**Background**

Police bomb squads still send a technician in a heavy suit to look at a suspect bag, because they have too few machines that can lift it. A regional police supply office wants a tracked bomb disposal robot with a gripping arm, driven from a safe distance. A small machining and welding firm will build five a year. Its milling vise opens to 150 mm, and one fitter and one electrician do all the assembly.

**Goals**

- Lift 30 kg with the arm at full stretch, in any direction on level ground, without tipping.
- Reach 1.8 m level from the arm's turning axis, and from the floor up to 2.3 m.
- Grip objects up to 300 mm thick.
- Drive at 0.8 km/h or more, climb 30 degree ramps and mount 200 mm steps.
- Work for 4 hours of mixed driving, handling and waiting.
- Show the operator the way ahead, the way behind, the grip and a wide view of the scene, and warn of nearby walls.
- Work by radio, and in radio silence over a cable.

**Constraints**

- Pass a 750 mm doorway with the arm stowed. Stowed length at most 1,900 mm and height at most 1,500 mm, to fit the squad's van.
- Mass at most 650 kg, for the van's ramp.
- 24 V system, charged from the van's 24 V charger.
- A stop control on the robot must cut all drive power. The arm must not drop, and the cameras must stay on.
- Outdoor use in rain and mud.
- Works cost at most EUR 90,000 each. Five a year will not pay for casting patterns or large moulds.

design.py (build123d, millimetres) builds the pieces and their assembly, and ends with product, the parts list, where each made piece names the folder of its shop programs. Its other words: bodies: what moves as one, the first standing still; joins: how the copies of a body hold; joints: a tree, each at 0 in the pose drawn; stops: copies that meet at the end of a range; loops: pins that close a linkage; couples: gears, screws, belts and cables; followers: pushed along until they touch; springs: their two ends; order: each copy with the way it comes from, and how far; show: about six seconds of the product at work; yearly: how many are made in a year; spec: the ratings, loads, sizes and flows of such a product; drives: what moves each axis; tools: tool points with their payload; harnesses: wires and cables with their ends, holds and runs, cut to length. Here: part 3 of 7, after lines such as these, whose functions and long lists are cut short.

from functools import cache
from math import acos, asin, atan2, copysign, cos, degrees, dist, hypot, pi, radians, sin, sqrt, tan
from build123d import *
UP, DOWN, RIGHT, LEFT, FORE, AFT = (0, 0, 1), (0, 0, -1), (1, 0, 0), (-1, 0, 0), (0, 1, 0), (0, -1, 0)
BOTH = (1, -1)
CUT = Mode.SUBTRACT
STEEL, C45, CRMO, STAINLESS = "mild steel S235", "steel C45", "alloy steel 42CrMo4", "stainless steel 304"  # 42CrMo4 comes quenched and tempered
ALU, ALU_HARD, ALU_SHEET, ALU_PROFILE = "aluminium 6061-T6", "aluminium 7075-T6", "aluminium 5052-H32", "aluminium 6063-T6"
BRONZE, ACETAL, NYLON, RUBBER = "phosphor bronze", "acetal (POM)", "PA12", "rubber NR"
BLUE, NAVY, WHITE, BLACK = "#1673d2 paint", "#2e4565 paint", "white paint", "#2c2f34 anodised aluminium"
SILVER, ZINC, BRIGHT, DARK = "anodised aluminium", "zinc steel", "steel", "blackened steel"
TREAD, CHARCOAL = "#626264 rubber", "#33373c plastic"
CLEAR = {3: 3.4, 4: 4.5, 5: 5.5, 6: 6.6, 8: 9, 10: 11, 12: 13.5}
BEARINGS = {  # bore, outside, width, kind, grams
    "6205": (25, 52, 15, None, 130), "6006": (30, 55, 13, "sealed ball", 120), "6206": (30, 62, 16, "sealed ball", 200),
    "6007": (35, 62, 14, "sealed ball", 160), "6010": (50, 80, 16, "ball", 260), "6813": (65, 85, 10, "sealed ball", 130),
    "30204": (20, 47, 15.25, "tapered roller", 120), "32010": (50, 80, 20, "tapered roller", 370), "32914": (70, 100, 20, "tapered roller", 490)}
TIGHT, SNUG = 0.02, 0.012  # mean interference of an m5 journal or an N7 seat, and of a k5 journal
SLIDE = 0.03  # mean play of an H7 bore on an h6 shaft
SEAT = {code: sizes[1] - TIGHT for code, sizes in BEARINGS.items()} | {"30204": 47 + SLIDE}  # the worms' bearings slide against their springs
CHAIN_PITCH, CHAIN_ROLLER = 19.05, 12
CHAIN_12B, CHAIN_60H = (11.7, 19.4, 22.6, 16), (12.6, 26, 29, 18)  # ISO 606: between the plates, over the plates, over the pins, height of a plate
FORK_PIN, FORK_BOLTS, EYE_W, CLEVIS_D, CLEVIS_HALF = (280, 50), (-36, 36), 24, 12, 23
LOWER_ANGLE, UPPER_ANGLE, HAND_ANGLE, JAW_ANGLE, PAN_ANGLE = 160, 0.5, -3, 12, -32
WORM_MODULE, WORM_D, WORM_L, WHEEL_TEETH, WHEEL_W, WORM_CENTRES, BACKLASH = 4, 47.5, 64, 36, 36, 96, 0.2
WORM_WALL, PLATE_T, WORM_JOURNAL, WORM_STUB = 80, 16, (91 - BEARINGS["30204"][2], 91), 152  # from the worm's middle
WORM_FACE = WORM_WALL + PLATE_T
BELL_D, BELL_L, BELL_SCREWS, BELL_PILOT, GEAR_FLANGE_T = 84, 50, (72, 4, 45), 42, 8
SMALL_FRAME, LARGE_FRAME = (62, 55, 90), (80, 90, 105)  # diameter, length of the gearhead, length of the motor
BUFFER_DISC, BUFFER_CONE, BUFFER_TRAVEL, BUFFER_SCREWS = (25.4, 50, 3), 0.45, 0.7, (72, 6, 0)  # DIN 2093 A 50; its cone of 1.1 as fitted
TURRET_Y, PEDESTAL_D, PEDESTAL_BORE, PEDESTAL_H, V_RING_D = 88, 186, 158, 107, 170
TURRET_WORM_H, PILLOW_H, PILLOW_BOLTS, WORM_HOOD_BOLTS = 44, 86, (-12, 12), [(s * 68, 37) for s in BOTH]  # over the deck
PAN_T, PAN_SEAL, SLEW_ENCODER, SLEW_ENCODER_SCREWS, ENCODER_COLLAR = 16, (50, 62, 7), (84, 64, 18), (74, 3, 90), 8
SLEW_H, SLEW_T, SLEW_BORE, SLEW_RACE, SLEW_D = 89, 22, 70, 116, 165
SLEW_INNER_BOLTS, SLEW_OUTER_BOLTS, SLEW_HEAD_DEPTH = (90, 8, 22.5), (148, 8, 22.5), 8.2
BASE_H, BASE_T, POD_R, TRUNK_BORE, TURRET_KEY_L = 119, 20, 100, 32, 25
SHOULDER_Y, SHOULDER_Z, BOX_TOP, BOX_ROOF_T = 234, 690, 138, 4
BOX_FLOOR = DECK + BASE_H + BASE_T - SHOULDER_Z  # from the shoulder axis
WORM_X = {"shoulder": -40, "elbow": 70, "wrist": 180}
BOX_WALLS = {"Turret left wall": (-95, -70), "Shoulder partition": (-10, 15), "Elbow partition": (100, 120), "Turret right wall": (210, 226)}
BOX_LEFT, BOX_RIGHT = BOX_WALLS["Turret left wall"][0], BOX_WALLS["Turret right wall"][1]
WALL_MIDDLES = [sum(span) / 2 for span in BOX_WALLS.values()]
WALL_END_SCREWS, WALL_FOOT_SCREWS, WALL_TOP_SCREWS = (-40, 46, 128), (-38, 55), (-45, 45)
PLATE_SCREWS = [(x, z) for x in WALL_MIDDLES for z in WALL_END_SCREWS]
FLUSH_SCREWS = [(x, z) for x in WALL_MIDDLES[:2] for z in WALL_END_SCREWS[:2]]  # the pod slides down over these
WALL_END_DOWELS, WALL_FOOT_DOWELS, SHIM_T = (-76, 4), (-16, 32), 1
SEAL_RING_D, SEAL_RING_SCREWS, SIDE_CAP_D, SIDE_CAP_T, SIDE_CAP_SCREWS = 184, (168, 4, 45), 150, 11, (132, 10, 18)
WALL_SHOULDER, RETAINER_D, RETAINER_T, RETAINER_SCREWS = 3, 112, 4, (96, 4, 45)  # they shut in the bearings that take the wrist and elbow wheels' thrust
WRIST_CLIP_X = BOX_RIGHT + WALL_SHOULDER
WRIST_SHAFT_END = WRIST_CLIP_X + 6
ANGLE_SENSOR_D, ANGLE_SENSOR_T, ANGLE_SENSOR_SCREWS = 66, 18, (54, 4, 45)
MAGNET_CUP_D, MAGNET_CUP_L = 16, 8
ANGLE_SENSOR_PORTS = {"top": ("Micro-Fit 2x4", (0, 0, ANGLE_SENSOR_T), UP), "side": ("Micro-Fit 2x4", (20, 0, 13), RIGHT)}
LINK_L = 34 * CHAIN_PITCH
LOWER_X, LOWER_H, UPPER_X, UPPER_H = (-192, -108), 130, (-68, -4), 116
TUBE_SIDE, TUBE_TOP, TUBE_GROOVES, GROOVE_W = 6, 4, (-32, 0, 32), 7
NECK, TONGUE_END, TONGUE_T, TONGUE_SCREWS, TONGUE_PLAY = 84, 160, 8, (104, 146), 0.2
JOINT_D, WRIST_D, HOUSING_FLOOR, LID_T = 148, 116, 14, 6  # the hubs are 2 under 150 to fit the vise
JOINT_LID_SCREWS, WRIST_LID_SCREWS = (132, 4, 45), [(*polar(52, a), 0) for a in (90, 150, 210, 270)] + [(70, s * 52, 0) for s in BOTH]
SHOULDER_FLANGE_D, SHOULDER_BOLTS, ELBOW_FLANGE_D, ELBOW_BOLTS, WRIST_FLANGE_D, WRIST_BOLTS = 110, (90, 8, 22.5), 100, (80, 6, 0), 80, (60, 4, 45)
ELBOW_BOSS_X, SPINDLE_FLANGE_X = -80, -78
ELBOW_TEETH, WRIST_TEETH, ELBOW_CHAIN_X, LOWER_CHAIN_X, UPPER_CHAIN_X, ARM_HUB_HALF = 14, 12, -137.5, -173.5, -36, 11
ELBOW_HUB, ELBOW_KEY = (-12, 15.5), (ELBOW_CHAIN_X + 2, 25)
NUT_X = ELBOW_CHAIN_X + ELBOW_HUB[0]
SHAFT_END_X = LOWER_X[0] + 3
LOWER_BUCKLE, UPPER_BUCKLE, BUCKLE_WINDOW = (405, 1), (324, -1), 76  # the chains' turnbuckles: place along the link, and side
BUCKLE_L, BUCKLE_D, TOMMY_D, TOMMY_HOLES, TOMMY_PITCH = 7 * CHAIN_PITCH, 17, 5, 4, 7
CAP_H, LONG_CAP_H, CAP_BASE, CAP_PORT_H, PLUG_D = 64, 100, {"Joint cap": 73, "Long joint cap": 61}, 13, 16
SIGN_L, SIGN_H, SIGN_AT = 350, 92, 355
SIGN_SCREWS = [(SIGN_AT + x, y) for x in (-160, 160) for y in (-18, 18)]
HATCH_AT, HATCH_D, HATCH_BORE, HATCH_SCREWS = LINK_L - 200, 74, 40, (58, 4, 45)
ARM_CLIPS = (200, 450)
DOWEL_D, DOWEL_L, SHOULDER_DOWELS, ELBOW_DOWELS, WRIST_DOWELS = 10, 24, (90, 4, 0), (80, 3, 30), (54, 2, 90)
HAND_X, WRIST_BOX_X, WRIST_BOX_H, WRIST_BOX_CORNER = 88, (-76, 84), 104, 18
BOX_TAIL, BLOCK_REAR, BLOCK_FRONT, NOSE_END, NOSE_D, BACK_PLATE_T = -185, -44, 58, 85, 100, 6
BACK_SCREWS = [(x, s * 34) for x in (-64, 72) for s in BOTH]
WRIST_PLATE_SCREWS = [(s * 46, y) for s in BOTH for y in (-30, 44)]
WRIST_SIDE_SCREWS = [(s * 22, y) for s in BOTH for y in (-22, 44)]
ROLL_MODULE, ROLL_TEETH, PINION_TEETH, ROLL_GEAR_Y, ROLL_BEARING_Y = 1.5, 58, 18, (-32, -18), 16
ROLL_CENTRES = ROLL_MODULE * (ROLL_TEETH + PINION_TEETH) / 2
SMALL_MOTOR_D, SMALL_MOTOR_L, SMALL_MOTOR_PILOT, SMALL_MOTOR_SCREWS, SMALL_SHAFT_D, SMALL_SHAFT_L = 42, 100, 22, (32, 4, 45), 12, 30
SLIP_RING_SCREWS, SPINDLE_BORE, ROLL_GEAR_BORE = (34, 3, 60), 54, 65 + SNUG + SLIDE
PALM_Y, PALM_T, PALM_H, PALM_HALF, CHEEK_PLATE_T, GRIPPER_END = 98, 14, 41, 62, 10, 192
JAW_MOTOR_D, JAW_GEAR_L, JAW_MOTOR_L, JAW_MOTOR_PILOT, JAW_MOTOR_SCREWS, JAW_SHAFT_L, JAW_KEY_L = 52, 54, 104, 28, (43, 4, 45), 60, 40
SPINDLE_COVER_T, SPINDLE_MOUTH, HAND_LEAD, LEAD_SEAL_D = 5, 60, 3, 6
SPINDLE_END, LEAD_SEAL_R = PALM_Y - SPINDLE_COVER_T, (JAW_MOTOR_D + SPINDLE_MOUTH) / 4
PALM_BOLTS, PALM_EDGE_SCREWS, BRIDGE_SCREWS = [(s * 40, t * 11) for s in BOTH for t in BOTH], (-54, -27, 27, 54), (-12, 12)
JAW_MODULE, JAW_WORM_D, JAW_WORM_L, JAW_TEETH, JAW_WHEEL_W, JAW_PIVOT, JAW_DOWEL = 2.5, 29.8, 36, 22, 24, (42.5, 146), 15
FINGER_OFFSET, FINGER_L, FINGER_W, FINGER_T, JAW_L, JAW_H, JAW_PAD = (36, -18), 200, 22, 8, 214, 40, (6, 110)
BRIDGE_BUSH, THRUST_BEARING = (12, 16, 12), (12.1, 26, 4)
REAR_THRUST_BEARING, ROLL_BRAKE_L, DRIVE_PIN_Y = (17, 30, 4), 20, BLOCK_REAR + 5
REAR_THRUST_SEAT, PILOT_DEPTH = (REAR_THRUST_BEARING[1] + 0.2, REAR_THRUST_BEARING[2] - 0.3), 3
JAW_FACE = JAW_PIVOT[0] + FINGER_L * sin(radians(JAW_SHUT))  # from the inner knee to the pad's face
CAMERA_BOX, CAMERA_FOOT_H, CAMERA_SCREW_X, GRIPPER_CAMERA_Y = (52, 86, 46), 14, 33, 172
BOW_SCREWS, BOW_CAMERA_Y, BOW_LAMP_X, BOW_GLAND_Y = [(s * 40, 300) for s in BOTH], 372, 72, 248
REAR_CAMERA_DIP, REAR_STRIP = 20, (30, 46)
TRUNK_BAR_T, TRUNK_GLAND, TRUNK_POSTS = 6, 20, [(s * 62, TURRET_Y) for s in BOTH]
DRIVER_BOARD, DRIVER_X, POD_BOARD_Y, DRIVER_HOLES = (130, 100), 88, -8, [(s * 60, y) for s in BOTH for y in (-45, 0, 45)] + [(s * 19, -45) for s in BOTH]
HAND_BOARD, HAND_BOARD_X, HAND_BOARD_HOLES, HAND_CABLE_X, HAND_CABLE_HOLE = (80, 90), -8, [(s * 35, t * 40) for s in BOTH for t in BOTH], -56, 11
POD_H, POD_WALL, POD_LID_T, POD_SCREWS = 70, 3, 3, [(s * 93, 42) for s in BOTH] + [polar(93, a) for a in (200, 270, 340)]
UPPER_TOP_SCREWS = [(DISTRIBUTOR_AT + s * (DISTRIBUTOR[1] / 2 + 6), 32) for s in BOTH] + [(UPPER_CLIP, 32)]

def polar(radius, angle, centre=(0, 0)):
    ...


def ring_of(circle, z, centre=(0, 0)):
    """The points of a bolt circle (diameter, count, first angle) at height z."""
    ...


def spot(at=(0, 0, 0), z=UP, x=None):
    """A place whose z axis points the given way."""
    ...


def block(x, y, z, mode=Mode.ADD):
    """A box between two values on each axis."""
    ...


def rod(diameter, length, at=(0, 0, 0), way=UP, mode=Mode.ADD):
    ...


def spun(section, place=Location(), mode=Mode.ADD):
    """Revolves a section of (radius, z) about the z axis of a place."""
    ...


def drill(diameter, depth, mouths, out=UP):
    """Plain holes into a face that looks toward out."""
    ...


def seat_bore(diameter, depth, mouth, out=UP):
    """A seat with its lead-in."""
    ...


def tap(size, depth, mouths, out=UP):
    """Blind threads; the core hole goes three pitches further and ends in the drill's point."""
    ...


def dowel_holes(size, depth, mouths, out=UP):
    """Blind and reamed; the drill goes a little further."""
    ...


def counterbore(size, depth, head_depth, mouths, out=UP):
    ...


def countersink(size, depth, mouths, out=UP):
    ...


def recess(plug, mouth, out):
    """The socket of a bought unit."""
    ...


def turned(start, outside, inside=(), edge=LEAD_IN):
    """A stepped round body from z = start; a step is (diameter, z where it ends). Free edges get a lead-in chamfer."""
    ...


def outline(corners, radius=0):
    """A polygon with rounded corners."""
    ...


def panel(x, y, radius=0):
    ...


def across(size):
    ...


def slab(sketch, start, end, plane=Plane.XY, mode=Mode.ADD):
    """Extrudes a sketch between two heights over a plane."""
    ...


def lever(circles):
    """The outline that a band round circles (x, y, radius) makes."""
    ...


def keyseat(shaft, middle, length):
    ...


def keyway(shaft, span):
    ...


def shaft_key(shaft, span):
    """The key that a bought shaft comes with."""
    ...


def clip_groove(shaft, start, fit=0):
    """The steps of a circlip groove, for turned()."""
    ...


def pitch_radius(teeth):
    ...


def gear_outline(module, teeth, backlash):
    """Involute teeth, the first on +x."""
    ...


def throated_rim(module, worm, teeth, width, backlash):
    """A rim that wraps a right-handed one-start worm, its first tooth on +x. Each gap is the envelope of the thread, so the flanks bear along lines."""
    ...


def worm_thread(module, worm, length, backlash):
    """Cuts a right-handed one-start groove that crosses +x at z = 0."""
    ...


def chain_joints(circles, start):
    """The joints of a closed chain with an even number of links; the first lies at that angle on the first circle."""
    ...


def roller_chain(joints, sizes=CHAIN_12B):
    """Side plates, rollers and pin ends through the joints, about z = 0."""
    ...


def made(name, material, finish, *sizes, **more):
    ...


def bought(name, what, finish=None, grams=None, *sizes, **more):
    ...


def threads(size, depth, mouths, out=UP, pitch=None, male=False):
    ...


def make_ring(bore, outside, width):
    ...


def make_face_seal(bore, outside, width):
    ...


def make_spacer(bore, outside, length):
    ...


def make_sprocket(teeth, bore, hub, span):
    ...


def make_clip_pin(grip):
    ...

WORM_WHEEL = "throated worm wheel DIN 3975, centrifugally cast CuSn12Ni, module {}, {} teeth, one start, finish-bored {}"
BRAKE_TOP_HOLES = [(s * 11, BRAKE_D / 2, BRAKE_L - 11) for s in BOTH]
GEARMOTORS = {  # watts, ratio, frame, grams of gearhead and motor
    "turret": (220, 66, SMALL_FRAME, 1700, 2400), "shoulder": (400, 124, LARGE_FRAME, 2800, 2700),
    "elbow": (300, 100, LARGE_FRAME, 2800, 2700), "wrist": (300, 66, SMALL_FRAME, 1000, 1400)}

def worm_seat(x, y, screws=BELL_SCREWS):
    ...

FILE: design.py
SLEWING_RING = f"four-point slewing bearing {SLEW_BORE} x {SLEW_D} x {SLEW_T}, sealed"


@bought("Slewing ring inner", SLEWING_RING, BRIGHT, 1050, threads=threads(8, SLEW_T, ring_of(SLEW_INNER_BOLTS, SLEW_T)))
def make_slewing_ring_inner():
    with BuildPart() as p:
        turned(0, [(SLEW_RACE, SLEW_T)], [(SLEW_BORE, SLEW_T)])
        drill(8, SLEW_T, ring_of(SLEW_INNER_BOLTS, SLEW_T))
    return p.part


@bought("Slewing ring outer", SLEWING_RING, BRIGHT, 1700)
def make_slewing_ring_outer():
    with BuildPart() as p:
        turned(0, [(SLEW_D, SLEW_T)], [(SLEW_RACE + 0.3, SLEW_T)])
        counterbore(6, SLEW_T, 7, ring_of(SLEW_OUTER_BOLTS, SLEW_T))
    return p.part


bought("Turret V-ring", "V-ring seal VA 170, NBR, 14.5 wide when free", "black rubber", 40, V_RING_D - 0.4, PEDESTAL_D, BASE_H - PEDESTAL_H, material="rubber NBR")(make_face_seal)
bought("Shoulder seal", "lip seal DIN 3760 110 x 130 x 12", "black rubber", 70, SHOULDER_FLANGE_D - 0.4, 130.3, 12, material="rubber NBR")(make_ring)
bought("Elbow seal", "axial lip seal 104 x 116, NBR, 7.5 wide when free", "black rubber", 25, 104, 116.3, 6, material="rubber NBR")(make_face_seal)


@made("Turret spindle", C45, BRIGHT)
def make_turret_spindle():
    low, high = TURRET_WORM_H - WHEEL_W / 2, TURRET_WORM_H + WHEEL_W / 2
    with BuildPart() as p:
        turned(-SLEW_ENCODER[2] - ENCODER_COLLAR, [*clip_groove(50, low - 2), (50, high), (SLEW_BORE, SLEW_H + SLEW_T), (SLEW_RACE - 2, BASE_H), (60 - 0.05, BASE_H + 5)], [(TRUNK_BORE, BASE_H + 5)])
        keyseat(50, TURRET_WORM_H, TURRET_KEY_L)
        drill(CLEAR[8], BASE_H - SLEW_H - SLEW_T, ring_of(SLEW_INNER_BOLTS, BASE_H))
    return p.part


BOX_AHEAD = SHOULDER_Y - TURRET_Y


@made("Turret base", "structural steel S355", "#2c2f34 paint")
def make_turret_base():
    with BuildPart() as p:
        with BuildSketch() as plan:
            add(panel((BOX_LEFT - 5, BOX_RIGHT), (BOX_AHEAD - WORM_FACE, BOX_AHEAD + WORM_FACE)))
            add(panel((-POD_R, POD_R), (0, BOX_AHEAD)))
            Circle(POD_R)
            fillet(plan.vertices().sort_by_distance((POD_R, BOX_AHEAD - WORM_FACE))[0], 12)
        extrude(amount=BASE_T)
        drill(TRUNK_GLAND, BASE_T, [(0, 0, BASE_T)])  # M20 x 1.5 for the trunk's gland
        drill(DOWEL_D, BASE_T, [(x, BOX_AHEAD + y, BASE_T) for x in WALL_MIDDLES[:2] for y in WALL_FOOT_DOWELS])
        drill(60, 5.5, [(0, 0, 0)], DOWN)
        counterbore(8, BASE_T, SLEW_HEAD_DEPTH, ring_of(SLEW_INNER_BOLTS, BASE_T))
        counterbore(8, BASE_T, 8.5, [(x, BOX_AHEAD + y, 0) for x in WALL_MIDDLES[:3] for y in WALL_FOOT_SCREWS], DOWN)
        tap(3, 8, [(x, y + POD_BOARD_Y, BASE_T) for x, y in DRIVER_HOLES] + [(x, y, BASE_T) for x, y in POD_SCREWS])
    return p.part


def box_wall(name):
    """A cross wall of the turret box about the shoulder axis, tapped on all four edges."""
    span = BOX_WALLS[name]
    middle = sum(span) / 2
    block(across(2 * WORM_WALL), (BOX_FLOOR, BOX_TOP), span)
    for s in BOTH:
        tap(8, 18, [(s * WORM_WALL, z, middle) for z in WALL_END_SCREWS], (s, 0, 0))
        dowel_holes(DOWEL_D, 9, [(s * WORM_WALL, z, middle) for z in WALL_END_DOWELS], (s, 0, 0))
    if middle in WALL_MIDDLES[:2]:
        dowel_holes(DOWEL_D, 13, [(y, BOX_FLOOR, middle) for y in WALL_FOOT_DOWELS], AFT)
    tap(8, 20, [(y, BOX_FLOOR, middle) for y in WALL_FOOT_SCREWS], AFT)
    tap(5, 12, [(y, BOX_TOP, middle) for y in WALL_TOP_SCREWS], FORE)
    return span


@made("Turret left wall", ALU, BLACK)
def make_turret_left_wall():
    with BuildPart() as p:
        left, right = box_wall("Turret left wall")
        drill(92, right - left, [(0, 0, right)])
        seat_bore(SEAT["32914"], 20, (0, 0, left), DOWN)
        tap(6, 14, ring_of(SEAL_RING_SCREWS, left), DOWN)
    return p.part


@made("Shoulder partition", ALU, BLACK, "Shoulder partition", "32914", None)
@made("Elbow partition", ALU, BLACK, "Elbow partition", "6010", RETAINER_SCREWS)
def make_partition(name, bearing, screws):
    _, outside, width, *_ = BEARINGS[bearing]
    with BuildPart() as p:
        left, right = box_wall(name)
        drill(outside - 8, right - left, [(0, 0, right)])
        seat_bore(SEAT[bearing], width, (0, 0, right))
        if screws:
            tap(5, 12, ring_of(screws, right))
    return p.part


@made("Bearing retainer", STEEL, ZINC)
def make_bearing_retainer():
    with BuildPart() as p:
        turned(0, [(RETAINER_D, RETAINER_T)], [(BEARINGS["6010"][1] - 8, RETAINER_T)], edge=0)
        drill(CLEAR[5], RETAINER_T, ring_of(RETAINER_SCREWS, RETAINER_T))
    return p.part


@made("Turret right wall", ALU, BLACK)
def make_turret_right_wall():
    with BuildPart() as p:
        left, right = box_wall("Turret right wall")
        drill(BEARINGS["6206"][1] - 8, right - left, [(0, 0, right)])
        seat_bore(SEAT["6206"], right - left - WALL_SHOULDER, (0, 0, right))
        drill(6, right - left, ring_of(SIDE_CAP_SCREWS, right))
    return p.part


@made("Turret face plate", ALU, BLACK, ())
@made("Turret back plate", ALU, BLACK, FLUSH_SCREWS)
def make_turret_face_plate(flush):
    with BuildPart() as p:
        slab(panel((BOX_LEFT, BOX_RIGHT), (BOX_FLOOR, BOX_TOP), 1), 0, PLATE_T)
        for axis, x in WORM_X.items():
            worm_seat(x, WORM_CENTRES, BUFFER_SCREWS if GEARMOTORS[axis][2] == LARGE_FRAME else BELL_SCREWS)
        drill(CLEAR[8], PLATE_T, [(*at, PLATE_T) for at in PLATE_SCREWS if at not in flush])
        for at in flush:
            countersink(8, PLATE_T, [(*at, PLATE_T)])
        drill(DOWEL_D, PLATE_T, [(x, z, PLATE_T) for x in WALL_MIDDLES for z in WALL_END_DOWELS])
    return p.part


ROOF_SCREWS = [(x, y, BOX_ROOF_T) for x in WALL_MIDDLES for y in WALL_TOP_SCREWS]


@made("Turret roof", ALU, BLACK)
def make_turret_roof():
    with BuildPart() as p:
        slab(panel((BOX_LEFT, BOX_RIGHT), across(2 * WORM_FACE - 8), 3), 0, BOX_ROOF_T)
        drill(CLEAR[5], BOX_ROOF_T, ROOF_SCREWS)
    return p.part

@made("Shoulder seal ring", ALU, BLACK)
def make_shoulder_seal_ring():
    with BuildPart() as p:
        turned(0, [(SEAL_RING_D, 12)], [(130, 12)], edge=1)
        counterbore(6, 12, 6.5, ring_of(SEAL_RING_SCREWS, 12))
    return p.part


@made("Turret side cap", ALU, BLACK)
def make_turret_side_cap():
    with BuildPart() as p:
        turned(0, [(SIDE_CAP_D, SIDE_CAP_T)], [(BEARINGS["6206"][1] + 2 * SLIDE, WALL_SHOULDER), (46, SIDE_CAP_T)], edge=0.8)  # centred on the bearing that it clamps
        drill(CLEAR[6], SIDE_CAP_T, ring_of(SIDE_CAP_SCREWS, SIDE_CAP_T))
        drill(4, SIDE_CAP_T, ring_of(ANGLE_SENSOR_SCREWS, SIDE_CAP_T))
    return p.part


@bought("Angle sensor", "magnetic absolute angle sensor 12 V, CAN, with two through-wired bus sockets", "#2b2d31 plastic", 70, ANGLE_SENSOR_PORTS)
@bought("Sealed angle sensor", "magnetic absolute angle sensor 12 V, CAN, potted to IP67, with lead", "#2b2d31 plastic", 80, {})
def make_angle_sensor(ports):
    with BuildPart() as p:
        turned(0, [(ANGLE_SENSOR_D, 6), (40, ANGLE_SENSOR_T)])
        drill(CLEAR[4], 6, ring_of(ANGLE_SENSOR_SCREWS, 6))
        for port in ports.values():
            recess(*port)
    return p.part


@made("Magnet cup", ALU, "aluminium")
def make_magnet_cup():
    with BuildPart() as p:  # keeps the steel shaft from shorting the magnet's field
        turned(-MAGNET_CUP_L, [(MAGNET_CUP_D - 0.1, 0)])
        drill(6.1, 3, [(0, 0, 0)])
    return p.part


@bought("Sensor magnet", "MAGNET 6x3")
def make_sensor_magnet():
    with BuildPart() as p:
        turned(0, [(6, 3)], edge=0.2)
    return p.part


SHOULDER_NUT_X, ELBOW_CLIP_X = BOX_WALLS["Shoulder partition"][1], BOX_WALLS["Elbow partition"][1]
SHOULDER_TUBE_X, ELBOW_TUBE_X, TUBE_BUSH_L = (LOWER_X[1] - 5, SHOULDER_NUT_X + 14), (NUT_X - 11.5, ELBOW_CLIP_X + 7), 25
made("Shoulder spacer", STEEL, DARK, 70.1, 79, 17 - SHIM_T)(make_spacer)
bought("Elbow shim", "shim rings 50 x 59.5, a pack of 2 in steps of 0.05", BRIGHT, 16, 50.1, 59.5, 2 * SHIM_T)(make_ring)  # they set the bearings
bought("Shoulder shim", "shim rings DIN 988 70 x 90, a pack of 1 in steps of 0.05", BRIGHT, 20, 70.1, 90, SHIM_T)(make_ring)  # they centre the wheel and set the bearings
made("Elbow spacer", STEEL, DARK, 50.1, 59, 16)(make_spacer)
made("Wrist wheel spacer", STEEL, DARK, 30.1, 39, 12 + WALL_SHOULDER)(make_spacer)
made("Wrist spacer", STEEL, DARK, 30.1, 37, 8)(make_spacer)


@made("Shoulder tube", CRMO, BRIGHT, threads=threads(70, 15, [(0, 0, SHOULDER_TUBE_X[1])], pitch=2, male=True))
def make_shoulder_tube():
    left, right = SHOULDER_TUBE_X
    with BuildPart() as p:
        turned(left, [(70 - 0.05, LOWER_X[1]), (SHOULDER_FLANGE_D, BOX_LEFT - 1), (79, BOX_LEFT), (70, right)], [(56, left + TUBE_BUSH_L), (53, right - TUBE_BUSH_L), (56, right)])
        keyseat(70, WORM_X["shoulder"], WHEEL_W)
        drill(8, 12, ring_of(SHOULDER_BOLTS, LOWER_X[1]), DOWN)
        drill(DOWEL_D, 12, ring_of(SHOULDER_DOWELS, LOWER_X[1]), DOWN)
    return p.part


@made("Elbow tube", CRMO, BRIGHT, threads=threads(50, 12, [(0, 0, ELBOW_TUBE_X[0])], DOWN, 1.5, True))
def make_elbow_tube():
    left, right = ELBOW_TUBE_X
    with BuildPart() as p:
        turned(left, [*clip_groove(50, ELBOW_CHAIN_X + ELBOW_HUB[1]), *clip_groove(50, WORM_X["elbow"] - WHEEL_W / 2 - 2), *clip_groove(50, ELBOW_CLIP_X), (50, right)],
               [(34, left + TUBE_BUSH_L), (32, right - TUBE_BUSH_L), (34, right)])
        keyseat(50, WORM_X["elbow"], WHEEL_W)
        keyseat(50, *ELBOW_KEY)
    return p.part


@made("Wrist drive shaft", CRMO, BRIGHT)
def make_wrist_drive_shaft():
    with BuildPart() as p:
        turned(SHAFT_END_X, [*clip_groove(30, LOWER_CHAIN_X - ARM_HUB_HALF - 1.5), *clip_groove(30, WORM_X["wrist"] - WHEEL_W / 2 - 1.5), *clip_groove(30, WRIST_CLIP_X), (30, WRIST_SHAFT_END)])
        keyseat(30, WORM_X["wrist"], WHEEL_W)
        keyseat(30, LOWER_CHAIN_X, 2 * ARM_HUB_HALF)
        drill(MAGNET_CUP_D, MAGNET_CUP_L, [(0, 0, WRIST_SHAFT_END)])
        drill(MAGNET_CUP_D, MAGNET_CUP_L, [(0, 0, SHAFT_END_X)], DOWN)
    return p.part


# ======== Arm ========

LOWER_W, UPPER_W = LOWER_X[1] - LOWER_X[0], UPPER_X[1] - UPPER_X[0]


def tongue_screws(width, height, side):
    """On the tube's narrow face, for the housing at x = 0 whose floor is at z = 0."""
    return [(x, side * height / 2, width / 2 + z) for x in TONGUE_SCREWS for z in across(width - 40)]


def tube_screws(width, height, side):
    return [(end, y, z) for x, y, z in tongue_screws(width, height, side) for end in (x, LINK_L - x)]


def tube_section(width, height):
    with BuildSketch(mode=Mode.PRIVATE) as section:
        add(panel(across(height), (0, width), 4))
        add(panel(across(height - 2 * TUBE_TOP), (TUBE_SIDE, width - TUBE_SIDE), 0.5), mode=CUT)
        with Locations(*[(y, z) for y in TUBE_GROOVES for z in (0, width)]):
            RectangleRounded(GROOVE_W, TUBE_SIDE, 1, mode=CUT)
    return section.sketch


def buckle_seat(width, height, buckle):
    """On the tube's narrow face, over the turnbuckles."""
    at, side = buckle
    return spot((at, side * height / 2, width / 2), (0, side, 0))


def buckle_window(width):
    return panel(across(BUCKLE_WINDOW), across(width - 26), 10)


def arm_tube(width, height, buckle):
    slab(tube_section(width, height), NECK, LINK_L - NECK, Plane.YZ)
    for s in BOTH:
        drill(CLEAR[6], TUBE_TOP, tube_screws(width, height, s), (0, s, 0))
    at, side = buckle
    slab(buckle_window(width), -TUBE_TOP, 0, Plane(buckle_seat(width, height, buckle)), CUT)
    drill(4, TUBE_TOP, [(at + x, side * height / 2, width / 2) for x in across(BUCKLE_WINDOW + 16)], (0, side, 0))


@made("Lower buckle cover", ALU_SHEET, SILVER, LOWER_W)
@made("Upper buckle cover", ALU_SHEET, SILVER, UPPER_W)
def make_buckle_cover(width):
    with BuildPart() as p:
        slab(panel(across(BUCKLE_WINDOW + 30), across(width - 12), 6), 0, 2)
        drill(CLEAR[4], 2, [(x, 0, 2) for x in across(BUCKLE_WINDOW + 16)])
    return p.part


@made("Lower arm tube", ALU_PROFILE, "#dfe2e4 anodised aluminium")
def make_lower_arm_tube():
    with BuildPart() as p:
        arm_tube(LOWER_W, LOWER_H, LOWER_BUCKLE)
        drill(4, TUBE_SIDE, [(x, y, 0) for x, y in SIGN_SCREWS], DOWN)
        drill(4, TUBE_TOP, [(x, -LOWER_H / 2, 28) for x in ARM_CLIPS], AFT)
    return p.part


@made("Upper arm tube", ALU_PROFILE, "#dfe2e4 anodised aluminium")
def make_upper_arm_tube():
    with BuildPart() as p:
        arm_tube(UPPER_W, UPPER_H, UPPER_BUCKLE)
        drill(HATCH_BORE, TUBE_SIDE, [(HATCH_AT, 0, 0)], DOWN)  # for oiling the chain
        drill(4, TUBE_SIDE, ring_of(HATCH_SCREWS, 0, (HATCH_AT, 0)), DOWN)
        drill(4, TUBE_TOP, [(x, UPPER_H / 2, z) for x, z in UPPER_TOP_SCREWS], FORE)
    return p.part


def keyhole(hub, height):
    with BuildSketch(mode=Mode.PRIVATE) as plan:
        Circle(hub / 2)
        add(panel((0, NECK), across(height)))
        if hub > height:
            fillet(plan.vertices().filter_by(lambda v: 1 < v.X < NECK - 1), 12)
    return plan.sketch


def lid_screws(hub, z):
    return [(x, y, z) for x, y, _ in WRIST_LID_SCREWS] if hub == WRIST_D else [(*polar(JOINT_LID_SCREWS[0] / 2, s * a), z) for s in BOTH for a in (68, 142)]


def link_housing(hub, width, height, floor):
    """A tub with a tongue that goes into the arm tube; z = 0 is the outside of its floor."""
    rim, way = width - TUBE_SIDE - TONGUE_PLAY, height - 2 * (TUBE_TOP + TONGUE_T)
    slab(keyhole(hub, height), 0, rim)
    slab(panel(across(height - 2 * (TUBE_TOP + TONGUE_PLAY)), (TUBE_SIDE + TONGUE_PLAY, rim)), NECK, TONGUE_END, Plane.YZ)
    rod(max(hub - 32, way), rim, (0, 0, floor), mode=CUT)
    block((0, TONGUE_END), across(way), (floor, rim), CUT)
    tap(5, 12, lid_screws(hub, rim))
    for s in BOTH:
        drill(6, TUBE_TOP + TONGUE_T, tongue_screws(width, height, s), (0, s, 0))


@made("Lower arm root", ALU, BLACK)
def make_lower_arm_root():
    with BuildPart() as p:
        link_housing(JOINT_D, LOWER_W, LOWER_H, HOUSING_FLOOR)
        seat_bore(70, HOUSING_FLOOR, (0, 0, 0), DOWN)
        counterbore(8, HOUSING_FLOOR, 8.2, ring_of(SHOULDER_BOLTS, HOUSING_FLOOR))
        drill(DOWEL_D, HOUSING_FLOOR, ring_of(SHOULDER_DOWELS, HOUSING_FLOOR))
    return p.part


@made("Elbow housing", ALU, BLACK)
def make_elbow_housing():
    boss = ELBOW_BOSS_X - LOWER_X[1]
    with BuildPart() as p:
        link_housing(JOINT_D, LOWER_W, LOWER_H, HOUSING_FLOOR)
        rod(JOINT_D, boss, way=DOWN)
        drill(73, boss + HOUSING_FLOOR, [(0, 0, HOUSING_FLOOR)])
        seat_bore(SEAT["32010"], 20, (0, 0, HOUSING_FLOOR))
        seat_bore(SEAT["32010"], 20, (0, 0, -boss), DOWN)
    return p.part


@made("Upper arm root", ALU, BLACK)
def make_upper_arm_root():
    skirt = UPPER_X[0] - ELBOW_BOSS_X - 1
    with BuildPart() as p:
        link_housing(JOINT_D, UPPER_W, UPPER_H, HOUSING_FLOOR)
        turned(-skirt, [(JOINT_D, 0)], [(116, 5 - skirt), (ELBOW_FLANGE_D + 1, 0)], edge=0)
        seat_bore(50, HOUSING_FLOOR, (0, 0, 0), DOWN)
        counterbore(8, HOUSING_FLOOR, 8.2, ring_of(ELBOW_BOLTS, HOUSING_FLOOR))
        drill(DOWEL_D, HOUSING_FLOOR, ring_of(ELBOW_DOWELS, HOUSING_FLOOR))
    return p.part


@made("Wrist housing", ALU, BLACK)
def make_wrist_housing():
    with BuildPart() as p:
        link_housing(WRIST_D, UPPER_W, UPPER_H, 17)
        drill(49, 17, [(0, 0, 17)])
        seat_bore(SEAT["6006"], 13, (0, 0, 0), DOWN)
    return p.part


@made("Lower arm lid", ALU, BLACK, LOWER_H)
@made("Upper arm lid", ALU, BLACK, UPPER_H)
def make_joint_lid(height):
    with BuildPart() as p:
        slab(keyhole(JOINT_D, height), 0, LID_T)
        drill(40, LID_T, [(0, 0, LID_T)])
        drill(CLEAR[5], LID_T, lid_screws(JOINT_D, LID_T))
        drill(4, LID_T, ring_of(ANGLE_SENSOR_SCREWS, LID_T))
    return p.part


@made("Wrist lid", ALU, BLACK)
def make_wrist_lid():
    top = LID_T + TONGUE_PLAY
    with BuildPart() as p:
        slab(keyhole(WRIST_D, UPPER_H), 0, top)
        rod(UPPER_H - 2 * (TUBE_TOP + TONGUE_T) - 0.06, 17 - top, way=DOWN)
        drill(49, 17, [(0, 0, top)])
        seat_bore(SEAT["6006"], 13, (0, 0, top))
        drill(CLEAR[5], top, lid_screws(WRIST_D, top))
    return p.part


def joint_cap(base, belly, tip, height):
    """A domed cone on a flange: radii at its base, half way up and at its blunt tip."""
    for wall, mode in ((0, Mode.ADD), (3, CUT)):
        foot, crown = (base - 1.2 * wall, 0, 4), (tip - 0.6 * wall, 0, height - wall)
        edges = [Edge.make_three_point_arc(foot, (belly - 1.2 * wall, 0, height / 2 + 2), crown),
                 *Wire.make_polygon([crown, (0, 0, height - wall), (0, 0, 0), (foot[0], 0, 0), foot], close=False).edges()]
        add(Solid.revolve(Face(Wire(edges)), 360, Axis.Z), mode=mode)
    turned(0, [(JOINT_D, 4)], [(min(2 * base - 7.2, 120), 4)], edge=0)
    counterbore(5, height, height - 4, lid_screws(JOINT_D, height))
    drill(PLUG_D, 60, [(90, 0, CAP_PORT_H)], RIGHT)


@bought("Cable plug", "slit rubber cable plug for a 16 mm hole", "black rubber", 2, material="rubber NBR")
def make_cable_plug():
    with BuildPart() as p:
        turned(-4, [(PLUG_D + 0.4, 4)], [(8, 4)])
    return p.part


@made("Joint cap", NYLON, CHARCOAL)
def make_joint_cap():
    with BuildPart() as p:
        joint_cap(CAP_BASE["Joint cap"], 60, 26, CAP_H)
        drill(PLUG_D, 4, [(0, 0, CAP_H)])
    return p.part


@made("Long joint cap", NYLON, CHARCOAL)
def make_long_joint_cap():
    with BuildPart() as p:
        joint_cap(CAP_BASE["Long joint cap"], 48, 21, LONG_CAP_H)
    return p.part


@made("Sign plate", ALU_SHEET, BLUE)
def make_sign_plate():
    with BuildPart() as p:
        slab(panel((SIGN_AT - SIGN_L / 2, SIGN_AT + SIGN_L / 2), across(SIGN_H), 3), 0, 2)
        drill(CLEAR[4], 2, [(x, y, 2) for x, y in SIGN_SCREWS])
    return p.part


@made("Chain hatch", ALU, SILVER)
def make_chain_hatch():
    with BuildPart() as p:
        turned(-4, [(HATCH_BORE - 0.2, 0), (HATCH_D, 4), (44, 12)])
        drill(CLEAR[4], 4, ring_of(HATCH_SCREWS, 4))
    return p.part


made("Elbow sprocket", C45, DARK, ELBOW_TEETH, 50, 66, ELBOW_HUB)(make_sprocket)
made("Wrist sprocket", C45, DARK, WRIST_TEETH, 30, 50, (-ARM_HUB_HALF, ARM_HUB_HALF))(make_sprocket)


ARM_CHAIN = "high-strength roller chain {}, {:.0f} mm long with the cross-drilled, wire-locked M12 turnbuckle that closes it, pitch 19.05, breaking load {}kN"


@bought("Elbow chain", ARM_CHAIN.format("60HE-1", 2 * LINK_L + ELBOW_TEETH * CHAIN_PITCH, 55), DARK, 3000, CHAIN_60H, ELBOW_TEETH, UPPER_ANGLE - LOWER_ANGLE, LOWER_BUCKLE)
@bought("Lower wrist chain", ARM_CHAIN.format("12B-1", 2 * LINK_L + WRIST_TEETH * CHAIN_PITCH, 40) + ", first stage", DARK, 1800, CHAIN_12B, WRIST_TEETH, HAND_ANGLE - LOWER_ANGLE, LOWER_BUCKLE)
@bought("Upper wrist chain", ARM_CHAIN.format("12B-1", 2 * LINK_L + WRIST_TEETH * CHAIN_PITCH, 40) + ", second stage", DARK, 1800, CHAIN_12B, WRIST_TEETH, HAND_ANGLE - UPPER_ANGLE, UPPER_BUCKLE)
def make_arm_chain(sizes, teeth, phase, buckle):
    joints = chain_joints(((0, 0, pitch_radius(teeth)), (LINK_L, 0, pitch_radius(teeth))), 180 + phase % (360 / teeth))
    (at, side), span, eye = buckle, BUCKLE_L, 8
    x, y = min(joints, key=lambda joint: dist(joint, (at - span / 2, side * pitch_radius(teeth))))
    with BuildPart() as p:  # the turnbuckle stays between the sprockets over the joints' whole range
        roller_chain(joints, sizes)
        block((x + eye, x + span - eye), (y - 12, y + 12), across(40), CUT)
        for start in (x + eye - 1, x + span - eye - 7):
            block((start, start + 8), (y - 6.2, y + 6.2), across(sizes[1] - 1))
        rod(12, span - 2 * eye, (x + eye, y, 0), RIGHT)
        rod(BUCKLE_D, span - 52, (x + 26, y, 0), RIGHT)
        for k in range(TOMMY_HOLES):  # a 5 mm bar through the tube's window turns the sleeve, 45 degrees at a time
            way = Vector(0, *polar(1, 180 * k / TOMMY_HOLES))
            drill(TOMMY_D, BUCKLE_D + 2, [Vector(x + span / 2 + (k - (TOMMY_HOLES - 1) / 2) * TOMMY_PITCH, y) + way * (BUCKLE_D / 2 + 1)], tuple(way))
    return p.part


SPINDLE_END_X = UPPER_CHAIN_X - ARM_HUB_HALF - 0.3


@made("Elbow spindle", CRMO, BRIGHT, threads=threads(50, 12, [(0, 0, ELBOW_TUBE_X[0])], DOWN, 1.5, True))
def make_elbow_spindle():
    left = ELBOW_TUBE_X[0]
    with BuildPart() as p:
        turned(left, [(50, ELBOW_BOSS_X), (57, SPINDLE_FLANGE_X), (ELBOW_FLANGE_D, UPPER_X[0]), (50 - 0.05, SPINDLE_END_X)],
               [(34, left + TUBE_BUSH_L), (32, SPINDLE_END_X - TUBE_BUSH_L), (34, SPINDLE_END_X)])
        keyseat(50, *ELBOW_KEY)
        drill(8, UPPER_X[0] - SPINDLE_FLANGE_X, ring_of(ELBOW_BOLTS, UPPER_X[0]))
        drill(DOWEL_D, UPPER_X[0] - SPINDLE_FLANGE_X, ring_of(ELBOW_DOWELS, UPPER_X[0]))
    return p.part


LAY_END_X = UPPER_X[1] - 3


@made("Lay shaft", CRMO, BRIGHT)
def make_lay_shaft():
    with BuildPart() as p:  # carries the wrist's drive through the elbow
        turned(SHAFT_END_X, [*clip_groove(30, LOWER_CHAIN_X - ARM_HUB_HALF - 1.5), *clip_groove(30, UPPER_CHAIN_X + ARM_HUB_HALF), (30, LAY_END_X)])
        for x in (LOWER_CHAIN_X, UPPER_CHAIN_X):
            keyseat(30, x, 2 * ARM_HUB_HALF)
        drill(MAGNET_CUP_D, MAGNET_CUP_L, [(0, 0, LAY_END_X)])
        drill(MAGNET_CUP_D, MAGNET_CUP_L, [(0, 0, SHAFT_END_X)], DOWN)
    return p.part


@made("Wrist spindle", CRMO, DARK)
def make_wrist_spindle():
    face = HAND_X + WRIST_BOX_X[0]
    with BuildPart() as p:
        turned(UPPER_X[0] - 5, [*clip_groove(30, UPPER_X[0] - 1.5), (30, UPPER_X[1]), (37, UPPER_X[1] + 2), (WRIST_FLANGE_D, face), (30 - 0.05, face + 4)], [(PLUG_D, face + 4)])
        keyseat(30, UPPER_CHAIN_X, 2 * ARM_HUB_HALF)
        counterbore(8, face - UPPER_X[1] - 2, 8.2, ring_of(WRIST_BOLTS, UPPER_X[1] + 2), DOWN)
        drill(DOWEL_D, face - UPPER_X[1] - 2, ring_of(WRIST_DOWELS, face))
    return p.part


# ======== Wrist box and gripper ========
# Pieces that lie along the roll axis have it as their z.


def wrist_section(inset=0):
    (left, right), half, corner = WRIST_BOX_X, WRIST_BOX_H / 2 - inset, WRIST_BOX_CORNER - 0.6 * inset
    left, right = left + inset, right - inset
    return outline([(left + corner, -half), (right - corner, -half), (right, corner - half), (right, half - corner), (right - corner, half), (left + corner, half), (left, half - corner), (left, corner - half)], 3)


@made("Wrist block", ALU, BLACK)
def make_wrist_block():
    with BuildPart() as p:
        slab(wrist_section(), BLOCK_REAR, BLOCK_FRONT)
        rod(NOSE_D, NOSE_END - BLOCK_FRONT, (0, 0, BLOCK_FRONT))
        slab(lever([(-46, 0, 18), (0, 0, 47), (ROLL_CENTRES, 0, 20), (0, 0, 47)]), BLOCK_REAR, ROLL_BEARING_Y, mode=CUT)
        drill(79, NOSE_END - ROLL_BEARING_Y, [(0, 0, NOSE_END)])
        seat_bore(SEAT["6813"], 10, (0, 0, NOSE_END))
        seat_bore(SEAT["6813"], 10, (0, 0, ROLL_BEARING_Y), DOWN)
        seat_bore(30, 22, (WRIST_BOX_X[0], 0, 0), LEFT)
        tap(8, 13, [(WRIST_BOX_X[0], y, z) for y, z, _ in ring_of(WRIST_BOLTS, 0)], LEFT)
        dowel_holes(DOWEL_D, 13, [(WRIST_BOX_X[0], y, z) for z, y, _ in ring_of(WRIST_DOWELS, 0)], LEFT)
        tap(4, 8, [(x, -WRIST_BOX_H / 2, y) for x, y in WRIST_PLATE_SCREWS], AFT)
        tap(4, 7, [(WRIST_BOX_X[1], x, y) for x, y in WRIST_SIDE_SCREWS], RIGHT)
        tap(5, 14, [(x, y, BLOCK_REAR) for x, y in BACK_SCREWS], DOWN)
    return p.part


@made("Wrist top plate", ALU, BLACK, 108, WRIST_PLATE_SCREWS)
@made("Wrist side plate", ALU, BLACK, 60, WRIST_SIDE_SCREWS)
def make_wrist_top_plate(width, screws):
    with BuildPart() as p:  # blanks off a seat for tool mounts
        slab(panel(across(width), (BLOCK_REAR + 6, BLOCK_FRONT - 6), 6), 0, 4)
        drill(CLEAR[4], 4, [(x, y, 4) for x, y in screws])
    return p.part


@made("Wrist back plate", ALU, BLACK)
def make_wrist_back_plate():
    with BuildPart() as p:
        slab(wrist_section(), 0, BACK_PLATE_T)
        drill(SMALL_MOTOR_PILOT + 0.3, BACK_PLATE_T, [(x, 0, BACK_PLATE_T) for x in (0, ROLL_CENTRES)])
        countersink(4, BACK_PLATE_T, ring_of(SMALL_MOTOR_SCREWS, BACK_PLATE_T, (ROLL_CENTRES, 0)))
        drill(4, BACK_PLATE_T, ring_of(SLIP_RING_SCREWS, BACK_PLATE_T))
        drill(CLEAR[5], BACK_PLATE_T, [(x, y, BACK_PLATE_T) for x, y in BACK_SCREWS])
        drill(3, BACK_PLATE_T, [(x + HAND_BOARD_X, y, BACK_PLATE_T) for x, y in HAND_BOARD_HOLES])
        drill(HAND_CABLE_HOLE, BACK_PLATE_T, [(HAND_CABLE_X, 0, BACK_PLATE_T)])
    return p.part


@made("Wrist cover", NYLON, CHARCOAL)
def make_wrist_cover():
    mouth = BLOCK_REAR - BACK_PLATE_T
    with BuildPart() as p:
        slab(wrist_section(), BOX_TAIL, mouth)
        chamfer(p.faces().sort_by(Axis.Z)[0].edges(), 2)
        bosses = [lever([(x, y, 7.5), (x + copysign(12, x), y + copysign(12, y), 16)]) for x, y in BACK_SCREWS]
        slab(wrist_section(3) - bosses, BOX_TAIL + 4, mouth, mode=CUT)
        counterbore(5, mouth - BOX_TAIL, mouth - BOX_TAIL - 8, [(x, y, BOX_TAIL) for x, y in BACK_SCREWS], DOWN)
    return p.part


ROLL_MOTOR = "planetary geared DC motor 42 mm, 24 V 60 W 3000 rpm, 186:1, with 0.2 N m spring brake and encoder"
JAW_MOTOR = "planetary geared DC motor 52 mm, 24 V 60 W 3000 rpm, 216:1, 30 N m and 45 N m briefly, IP65 at its long keyed output, with encoder"
JAW_MOTOR_PORT = ("Micro-Fit 2x3", (0, 8, -JAW_MOTOR_L), DOWN)


@bought("Roll motor", ROLL_MOTOR, "#2b2d31 paint", 900, threads=threads(4, 10, ring_of(SMALL_MOTOR_SCREWS, 0)))
def make_roll_motor():
    with BuildPart() as p:
        turned(-SMALL_MOTOR_L, [(36, -SMALL_MOTOR_L + 14), (40, -42), (SMALL_MOTOR_D, 0), (SMALL_MOTOR_PILOT, 2)])
        rod(38, ROLL_BRAKE_L, (0, 0, -SMALL_MOTOR_L), DOWN)
        drill(SMALL_SHAFT_D + 0.2, 22, [(0, 0, 2)])
        drill(4, 10, ring_of(SMALL_MOTOR_SCREWS, 0))
    return p.part


@bought("Jaw motor", JAW_MOTOR, "#2b2d31 paint", 1100, threads=threads(5, 10, ring_of(JAW_MOTOR_SCREWS, 0)))
def make_jaw_motor():
    nose = SPINDLE_COVER_T + 2
    with BuildPart() as p:  # the jaws' 200 and 330 N m take 20 and 33 N m here, and 2.1 and 3.5 A
        turned(-JAW_MOTOR_L, [(36, -JAW_MOTOR_L + 10), (40, -JAW_GEAR_L), (JAW_MOTOR_D, 0), (JAW_MOTOR_PILOT - SLIDE, nose)])
        recess(*JAW_MOTOR_PORT)
        drill(SMALL_SHAFT_D + 0.2, 20 + nose, [(0, 0, nose)])
        drill(5, 10, ring_of(JAW_MOTOR_SCREWS, 0))
    return p.part


@bought("Roll motor shaft", ROLL_MOTOR, BRIGHT, 28, SMALL_SHAFT_L, 21)
@bought("Jaw motor shaft", JAW_MOTOR, BRIGHT, 70, JAW_SHAFT_L, JAW_KEY_L)
def make_small_motor_shaft(length, key):
    with BuildPart() as p:
        turned(-19.8, [(SMALL_SHAFT_D - SLIDE, length)])
        shaft_key(SMALL_SHAFT_D, (length - 1 - key, length - 1))
    return p.part


SLIP_RING = "capsule slip ring 22 mm, 2 ways of 5 A and 8 of 2 A"


@bought("Slip ring stator", SLIP_RING, "black plastic", 30)
def make_slip_ring_stator():
    with BuildPart() as p:
        turned(-24, [(22, -3), (44, 0), (22, 5)])
        drill(10.2, 20, [(0, 0, 5)])
        drill(CLEAR[4], 3, ring_of(SLIP_RING_SCREWS, 0))
    return p.part


@bought("Slip ring rotor", SLIP_RING, "black plastic", 10)
def make_slip_ring_rotor():
    with BuildPart() as p:
        turned(-14.8, [(10, 15)])
        block((4, 6), across(10), (7, 15), CUT)
    return p.part


@made("Slip ring driver", NYLON, "white plastic")
def make_slip_ring_driver():
    with BuildPart() as p:
        turned(0, [(SPINDLE_BORE - 0.2, 5)], [(10.3, 5)])
        block((4.1, 7), across(10), (0, 5))
        block((-SPINDLE_BORE / 2, 4 - SPINDLE_BORE / 2), across(3.4), (0, 5), CUT)  # slides over the spindle's pin
    return p.part


@made("Roll spindle", CRMO, ZINC)
def make_roll_spindle():
    with BuildPart() as p:
        turned(BLOCK_REAR + 2, [*clip_groove(65, ROLL_GEAR_Y[0] - 2.5, SNUG), (65 + SNUG, NOSE_END), (71, NOSE_END + 1), (NOSE_D - 2, SPINDLE_END)],
               [(SPINDLE_BORE, SPINDLE_END - JAW_GEAR_L - 18), (SPINDLE_MOUTH, SPINDLE_END)])
        keyseat(65, -10, 32)
        drill(3, 8, [(-33, 0, DRIVE_PIN_Y)], LEFT)
        drill(6, SPINDLE_END - NOSE_END - 1, [(x, y, SPINDLE_END) for x, y in PALM_BOLTS])
    return p.part


@made("Spindle cover", ALU, BLACK)
def make_spindle_cover():
    with BuildPart() as p:  # shuts the roll spindle and carries the jaw motor, both bedded in sealant
        turned(0, [(NOSE_D - 2, SPINDLE_COVER_T)], [(JAW_MOTOR_PILOT, SPINDLE_COVER_T)])
        countersink(5, SPINDLE_COVER_T, ring_of(JAW_MOTOR_SCREWS, SPINDLE_COVER_T))
        drill(CLEAR[6], SPINDLE_COVER_T, [(x, y, SPINDLE_COVER_T) for x, y in PALM_BOLTS])
        drill(LEAD_SEAL_D, SPINDLE_COVER_T, [(0, -LEAD_SEAL_R, SPINDLE_COVER_T)])
    return p.part


@bought("Lead seal", "push-in cable seal for a 3 mm cable in a 6 mm hole", "black rubber", 1, material="silicone")
def make_lead_seal():
    with BuildPart() as p:
        turned(0, [(LEAD_SEAL_D + 0.4, SPINDLE_COVER_T), (LEAD_SEAL_D + 3, SPINDLE_COVER_T + 2)], [(HAND_LEAD, SPINDLE_COVER_T + 2)], edge=0)
    return p.part


@made("Roll gear", C45, DARK)
def make_roll_gear():
    with BuildPart() as p:
        slab(gear_outline(ROLL_MODULE, ROLL_TEETH, 0.1), *ROLL_GEAR_Y)
        rod(68, 14, (0, 0, ROLL_GEAR_Y[0]), mode=CUT)
        turned(ROLL_GEAR_Y[0], [(76, ROLL_BEARING_Y - 1), (71.4, ROLL_BEARING_Y)], [(ROLL_GEAR_BORE, ROLL_BEARING_Y)])
        keyway(65, (ROLL_GEAR_Y[0], ROLL_BEARING_Y))
    return p.part


@made("Roll pinion", C45, DARK)
def make_roll_pinion():
    with BuildPart() as p:
        slab(gear_outline(ROLL_MODULE, PINION_TEETH, 0.1), *ROLL_GEAR_Y)
        rod(23, 10, (0, 0, ROLL_GEAR_Y[0]), DOWN)
        drill(SMALL_SHAFT_D, 24, [(0, 0, ROLL_GEAR_Y[1])])
        keyway(SMALL_SHAFT_D, (ROLL_GEAR_Y[0] - 10, ROLL_GEAR_Y[1]))
        drill(5, 11.5, [(-11.5, 0, ROLL_GEAR_Y[0] - 5)], LEFT)
    return p.part


@made("Gripper palm", ALU, SILVER)
def make_gripper_palm():
    with BuildPart() as p:
        block(across(2 * PALM_HALF), across(PALM_H), (0, PALM_T))
        drill(REAR_THRUST_BEARING[0], PALM_T, [(0, 0, PALM_T)])
        drill(JAW_MOTOR_PILOT, PILOT_DEPTH, [(0, 0, 0)], DOWN)
        drill(*REAR_THRUST_SEAT, [(0, 0, PALM_T)])
        counterbore(6, PALM_T, 6, [(x, y, PALM_T) for x, y in PALM_BOLTS])
        for s in BOTH:
            tap(6, 12, [(x, s * PALM_H / 2, PALM_T / 2) for x in PALM_EDGE_SCREWS], (0, s, 0))
    return p.part


OUTER_PIVOT = (JAW_PIVOT[0] + FINGER_OFFSET[0], JAW_PIVOT[1] + FINGER_OFFSET[1])
GRIPPER_SCREWS = [(x, PALM_Y + PALM_T / 2) for x in PALM_EDGE_SCREWS] + [(x, GRIPPER_END - PALM_T / 2) for x in BRIDGE_SCREWS]


@made("Gripper plate", ALU, SILVER)
def make_gripper_plate():
    half = [(PALM_HALF + 4, PALM_Y), (OUTER_PIVOT[0] + 14, OUTER_PIVOT[1] - 10), (OUTER_PIVOT[0] + 14, OUTER_PIVOT[1] + 10), (34, GRIPPER_END)]
    with BuildPart() as p:
        slab(outline(half + [(-x, y) for x, y in half[::-1]], 6), 0, CHEEK_PLATE_T)
        slab(lever([(0, PALM_Y - 10, 8), (0, PALM_Y + 32, 8)]), 0, CHEEK_PLATE_T, mode=CUT)  # way for the camera's wires
        drill(CLEVIS_D, CHEEK_PLATE_T, [(s * x, y, CHEEK_PLATE_T) for s in BOTH for x, y in (JAW_PIVOT, OUTER_PIVOT)])
        drill(CLEAR[6], CHEEK_PLATE_T, [(x, y, CHEEK_PLATE_T) for x, y in GRIPPER_SCREWS])
        drill(4, CHEEK_PLATE_T, [(s * CAMERA_SCREW_X, GRIPPER_CAMERA_Y, CHEEK_PLATE_T) for s in BOTH])
    return p.part


@made("Worm bridge", ALU, SILVER)
def make_worm_bridge():
    with BuildPart() as p:
        block(across(38), across(PALM_H), (0, PALM_T))
        drill(BRIDGE_BUSH[1], PALM_T, [(0, 0, PALM_T)])
        for s in BOTH:
            tap(6, 12, [(x, s * PALM_H / 2, PALM_T / 2) for x in BRIDGE_SCREWS], (0, s, 0))
    return p.part


JAW_WORM_BACK, JAW_WORM_NECK = PALM_Y + PALM_T + 0.3 - JAW_PIVOT[1], GRIPPER_END - PALM_T - THRUST_BEARING[2] - JAW_PIVOT[1]


@made("Jaw worm", CRMO, BRIGHT)
def make_jaw_worm():
    with BuildPart() as p:
        turned(JAW_WORM_BACK, [(23, -JAW_WORM_L / 2), (JAW_WORM_D + 2 * JAW_MODULE, JAW_WORM_L / 2), (23, JAW_WORM_NECK)], [(SMALL_SHAFT_D, JAW_WORM_NECK)], edge=0)
        worm_thread(JAW_MODULE, JAW_WORM_D, JAW_WORM_L, BACKLASH)
        turned(JAW_WORM_BACK, [(REAR_THRUST_BEARING[1] - 1, JAW_WORM_BACK + 4)], [(20, JAW_WORM_BACK + 4)], edge=0)
        keyway(SMALL_SHAFT_D, (JAW_WORM_BACK, JAW_WORM_NECK))
    return p.part


@bought("Jaw wheel", WORM_WHEEL.format(JAW_MODULE, JAW_TEETH, "12, pin hole under a tooth"), "bronze", None, 0, material=BRONZE)
@bought("Offset jaw wheel", WORM_WHEEL.format(JAW_MODULE, JAW_TEETH, "12, pin hole under a gap"), "bronze", None, 180 / JAW_TEETH, material=BRONZE)
def make_jaw_wheel(dowel_angle):
    with BuildPart() as p:  # the two meet opposite sides of the worm, half a tooth apart
        throated_rim(JAW_MODULE, JAW_WORM_D, JAW_TEETH, JAW_WHEEL_W, BACKLASH)
        drill(CLEVIS_D, JAW_WHEEL_W, [(0, 0, JAW_WHEEL_W / 2)])
        drill(8, JAW_WHEEL_W, [(*polar(JAW_DOWEL, dowel_angle), JAW_WHEEL_W / 2)])
    return p.part


@made("Driven finger link", ALU_HARD, SILVER, True)
@made("Outer finger link", ALU_HARD, SILVER, False)
def make_finger_link(driven):
    with BuildPart() as p:
        slab(lever([(0, 0, FINGER_W / 2 + 4 * driven), (FINGER_L, 0, FINGER_W / 2)]), 0, FINGER_T)
        drill(CLEVIS_D, FINGER_T, [(x, 0, FINGER_T) for x in (0, FINGER_L)])
        if driven:
            drill(8, FINGER_T, [(JAW_DOWEL, 0, FINGER_T)])
        else:
            drill(CLEAR[6], FINGER_T, [(FINGER_L / 2, 0, FINGER_T)])
    return p.part


@made("Jaw", ALU, "#8d9196 anodised aluminium")
def make_jaw():
    face = JAW_PAD[0] - JAW_FACE
    with BuildPart() as p:
        slab(outline([(-13, -8), (FINGER_OFFSET[0] + 5, FINGER_OFFSET[1] - 17), (FINGER_OFFSET[0] + 17, FINGER_OFFSET[1] - 3), (face + 24, JAW_L - JAW_PAD[1]), (face + 9, JAW_L),
                      (face, JAW_L), (face, JAW_L - JAW_PAD[1] - 12)], 4), *across(JAW_H))
        for s in BOTH:
            block((-60, 80), (-50, 18), (s * (JAW_WHEEL_W / 2 - 0.2), s * JAW_H), CUT)
        drill(CLEVIS_D, JAW_H, [(0, 0, JAW_H / 2), (*FINGER_OFFSET, JAW_H / 2)])
    return p.part


@made("Jaw pad", RUBBER, "black rubber")
def make_jaw_pad():
    with BuildPart() as p:
        slab(panel(across(JAW_PAD[1]), across(JAW_H), 3), 0, JAW_PAD[0])
        for x in range(-44, 45, 11):  # grooves that drain water from under a smooth object
            block((x - 1.5, x + 1.5), across(JAW_H + 2), (JAW_PAD[0] - 2, JAW_PAD[0] + 1), CUT)
    return p.part


made("Finger root pin", CRMO, ZINC, PALM_H + 2 * CHEEK_PLATE_T)(make_clip_pin)
made("Finger knee pin", CRMO, ZINC, JAW_WHEEL_W + 2 * FINGER_T)(make_clip_pin)
made("Finger spacer", ALU, SILVER, 6, 16, JAW_WHEEL_W)(make_ring)
bought("Thrust bearing", "needle thrust bearing AXK 1226 with two AS washers", BRIGHT, 9, *THRUST_BEARING)(make_ring)
bought("Rear thrust bearing", "needle thrust bearing AXK 1730 with two AS washers", BRIGHT, 11, *REAR_THRUST_BEARING)(make_ring)


# ======== Cameras ========

CAMERA = "sealed colour camera 12 V 2 W with lead"

@bought("Camera", CAMERA, "#e6e8ea paint", 280)
def make_camera():
    wide, long, high = CAMERA_BOX
    with BuildPart() as p:
        slab(panel(across(2 * CAMERA_SCREW_X + 12), across(14), 4), 0, 4)
        block(across(30), across(14), (4, CAMERA_FOOT_H))
        slab(panel(across(wide), (CAMERA_FOOT_H, CAMERA_FOOT_H + high), 6), *across(long), Plane.XZ)
        drill(32, 5, [(0, long / 2, CAMERA_FOOT_H + high / 2)], FORE)
        drill(CLEAR[4], 4, [(s * CAMERA_SCREW_X, 0, 4) for s in BOTH])
    return p.part


@bought("Camera lens", CAMERA, "#1c2430 plastic", 10)
def make_camera_lens():
    with BuildPart() as p:
        rod(32, 3, (0, CAMERA_BOX[1] / 2 - 5, CAMERA_FOOT_H + CAMERA_BOX[2] / 2), FORE)
    return p.part


@bought("Lamp", "sealed LED work lamp 12 V 5 W with lead", "#e6e8ea paint", 140, threads=threads(6, 10, [(0, 0, 0)], male=True))
def make_lamp():
    with BuildPart() as p:
        spun([(0, -32), (12, -32), (17, -24), (17, 0), (21, 8), (21, 30), (18, 30), (18, 27), (0, 27)], spot((0, 0, 23), FORE))
        rod(14, 8)
        rod(6, 10, way=DOWN)
    return p.part


@made("Bow plate", STEEL, BLUE)
def make_bow_plate():
    with BuildPart() as p:
        slab(panel((-55, BOW_LAMP_X + 18), (BOW_SCREWS[0][1] - 14, BOW_CAMERA_Y + 14), 8), 0, 4)
        drill(CLEAR[6], 4, [(x, y, 4) for x, y in BOW_SCREWS])
        drill(4, 4, [(s * CAMERA_SCREW_X, BOW_CAMERA_Y, 4) for s in BOTH])
        drill(CLEAR[6], 4, [(BOW_LAMP_X, BOW_CAMERA_Y, 4)])
    return p.part


STRIP_BEND_R, REAR_STRIP_T, REAR_STRIP_W = 4, 4, 2 * CAMERA_SCREW_X + 14
REAR_CAMERA_SEAT = Pos(0, 0, REAR_STRIP_T + STRIP_BEND_R) * Rot(REAR_CAMERA_DIP, 0, 0) * Pos(0, REAR_STRIP[1] - 10, -STRIP_BEND_R)


@made("Rear camera strip", ALU_SHEET, SILVER)
def make_rear_camera_strip():
    with BuildPart() as p:
        block(across(REAR_STRIP_W), (-REAR_STRIP[0], 0), (0, REAR_STRIP_T))
        bend = Axis((0, 0, REAR_STRIP_T + STRIP_BEND_R), RIGHT)
        end = p.faces().sort_by(Axis.Y)[-1]
        revolve(end, bend, REAR_CAMERA_DIP)
        extrude(end.rotate(bend, REAR_CAMERA_DIP), REAR_STRIP[1])
        drill(CLEAR[4], REAR_STRIP_T, [(x, 10 - REAR_STRIP[0], REAR_STRIP_T) for x, _, _ in BRAKE_TOP_HOLES])
        with Locations(*[REAR_CAMERA_SEAT * Pos(s * CAMERA_SCREW_X, 0) for s in BOTH]):
            Hole(2, REAR_STRIP_T)
    return p.part


BRACKET_FOOT_T, BRACKET_W = 8, 60
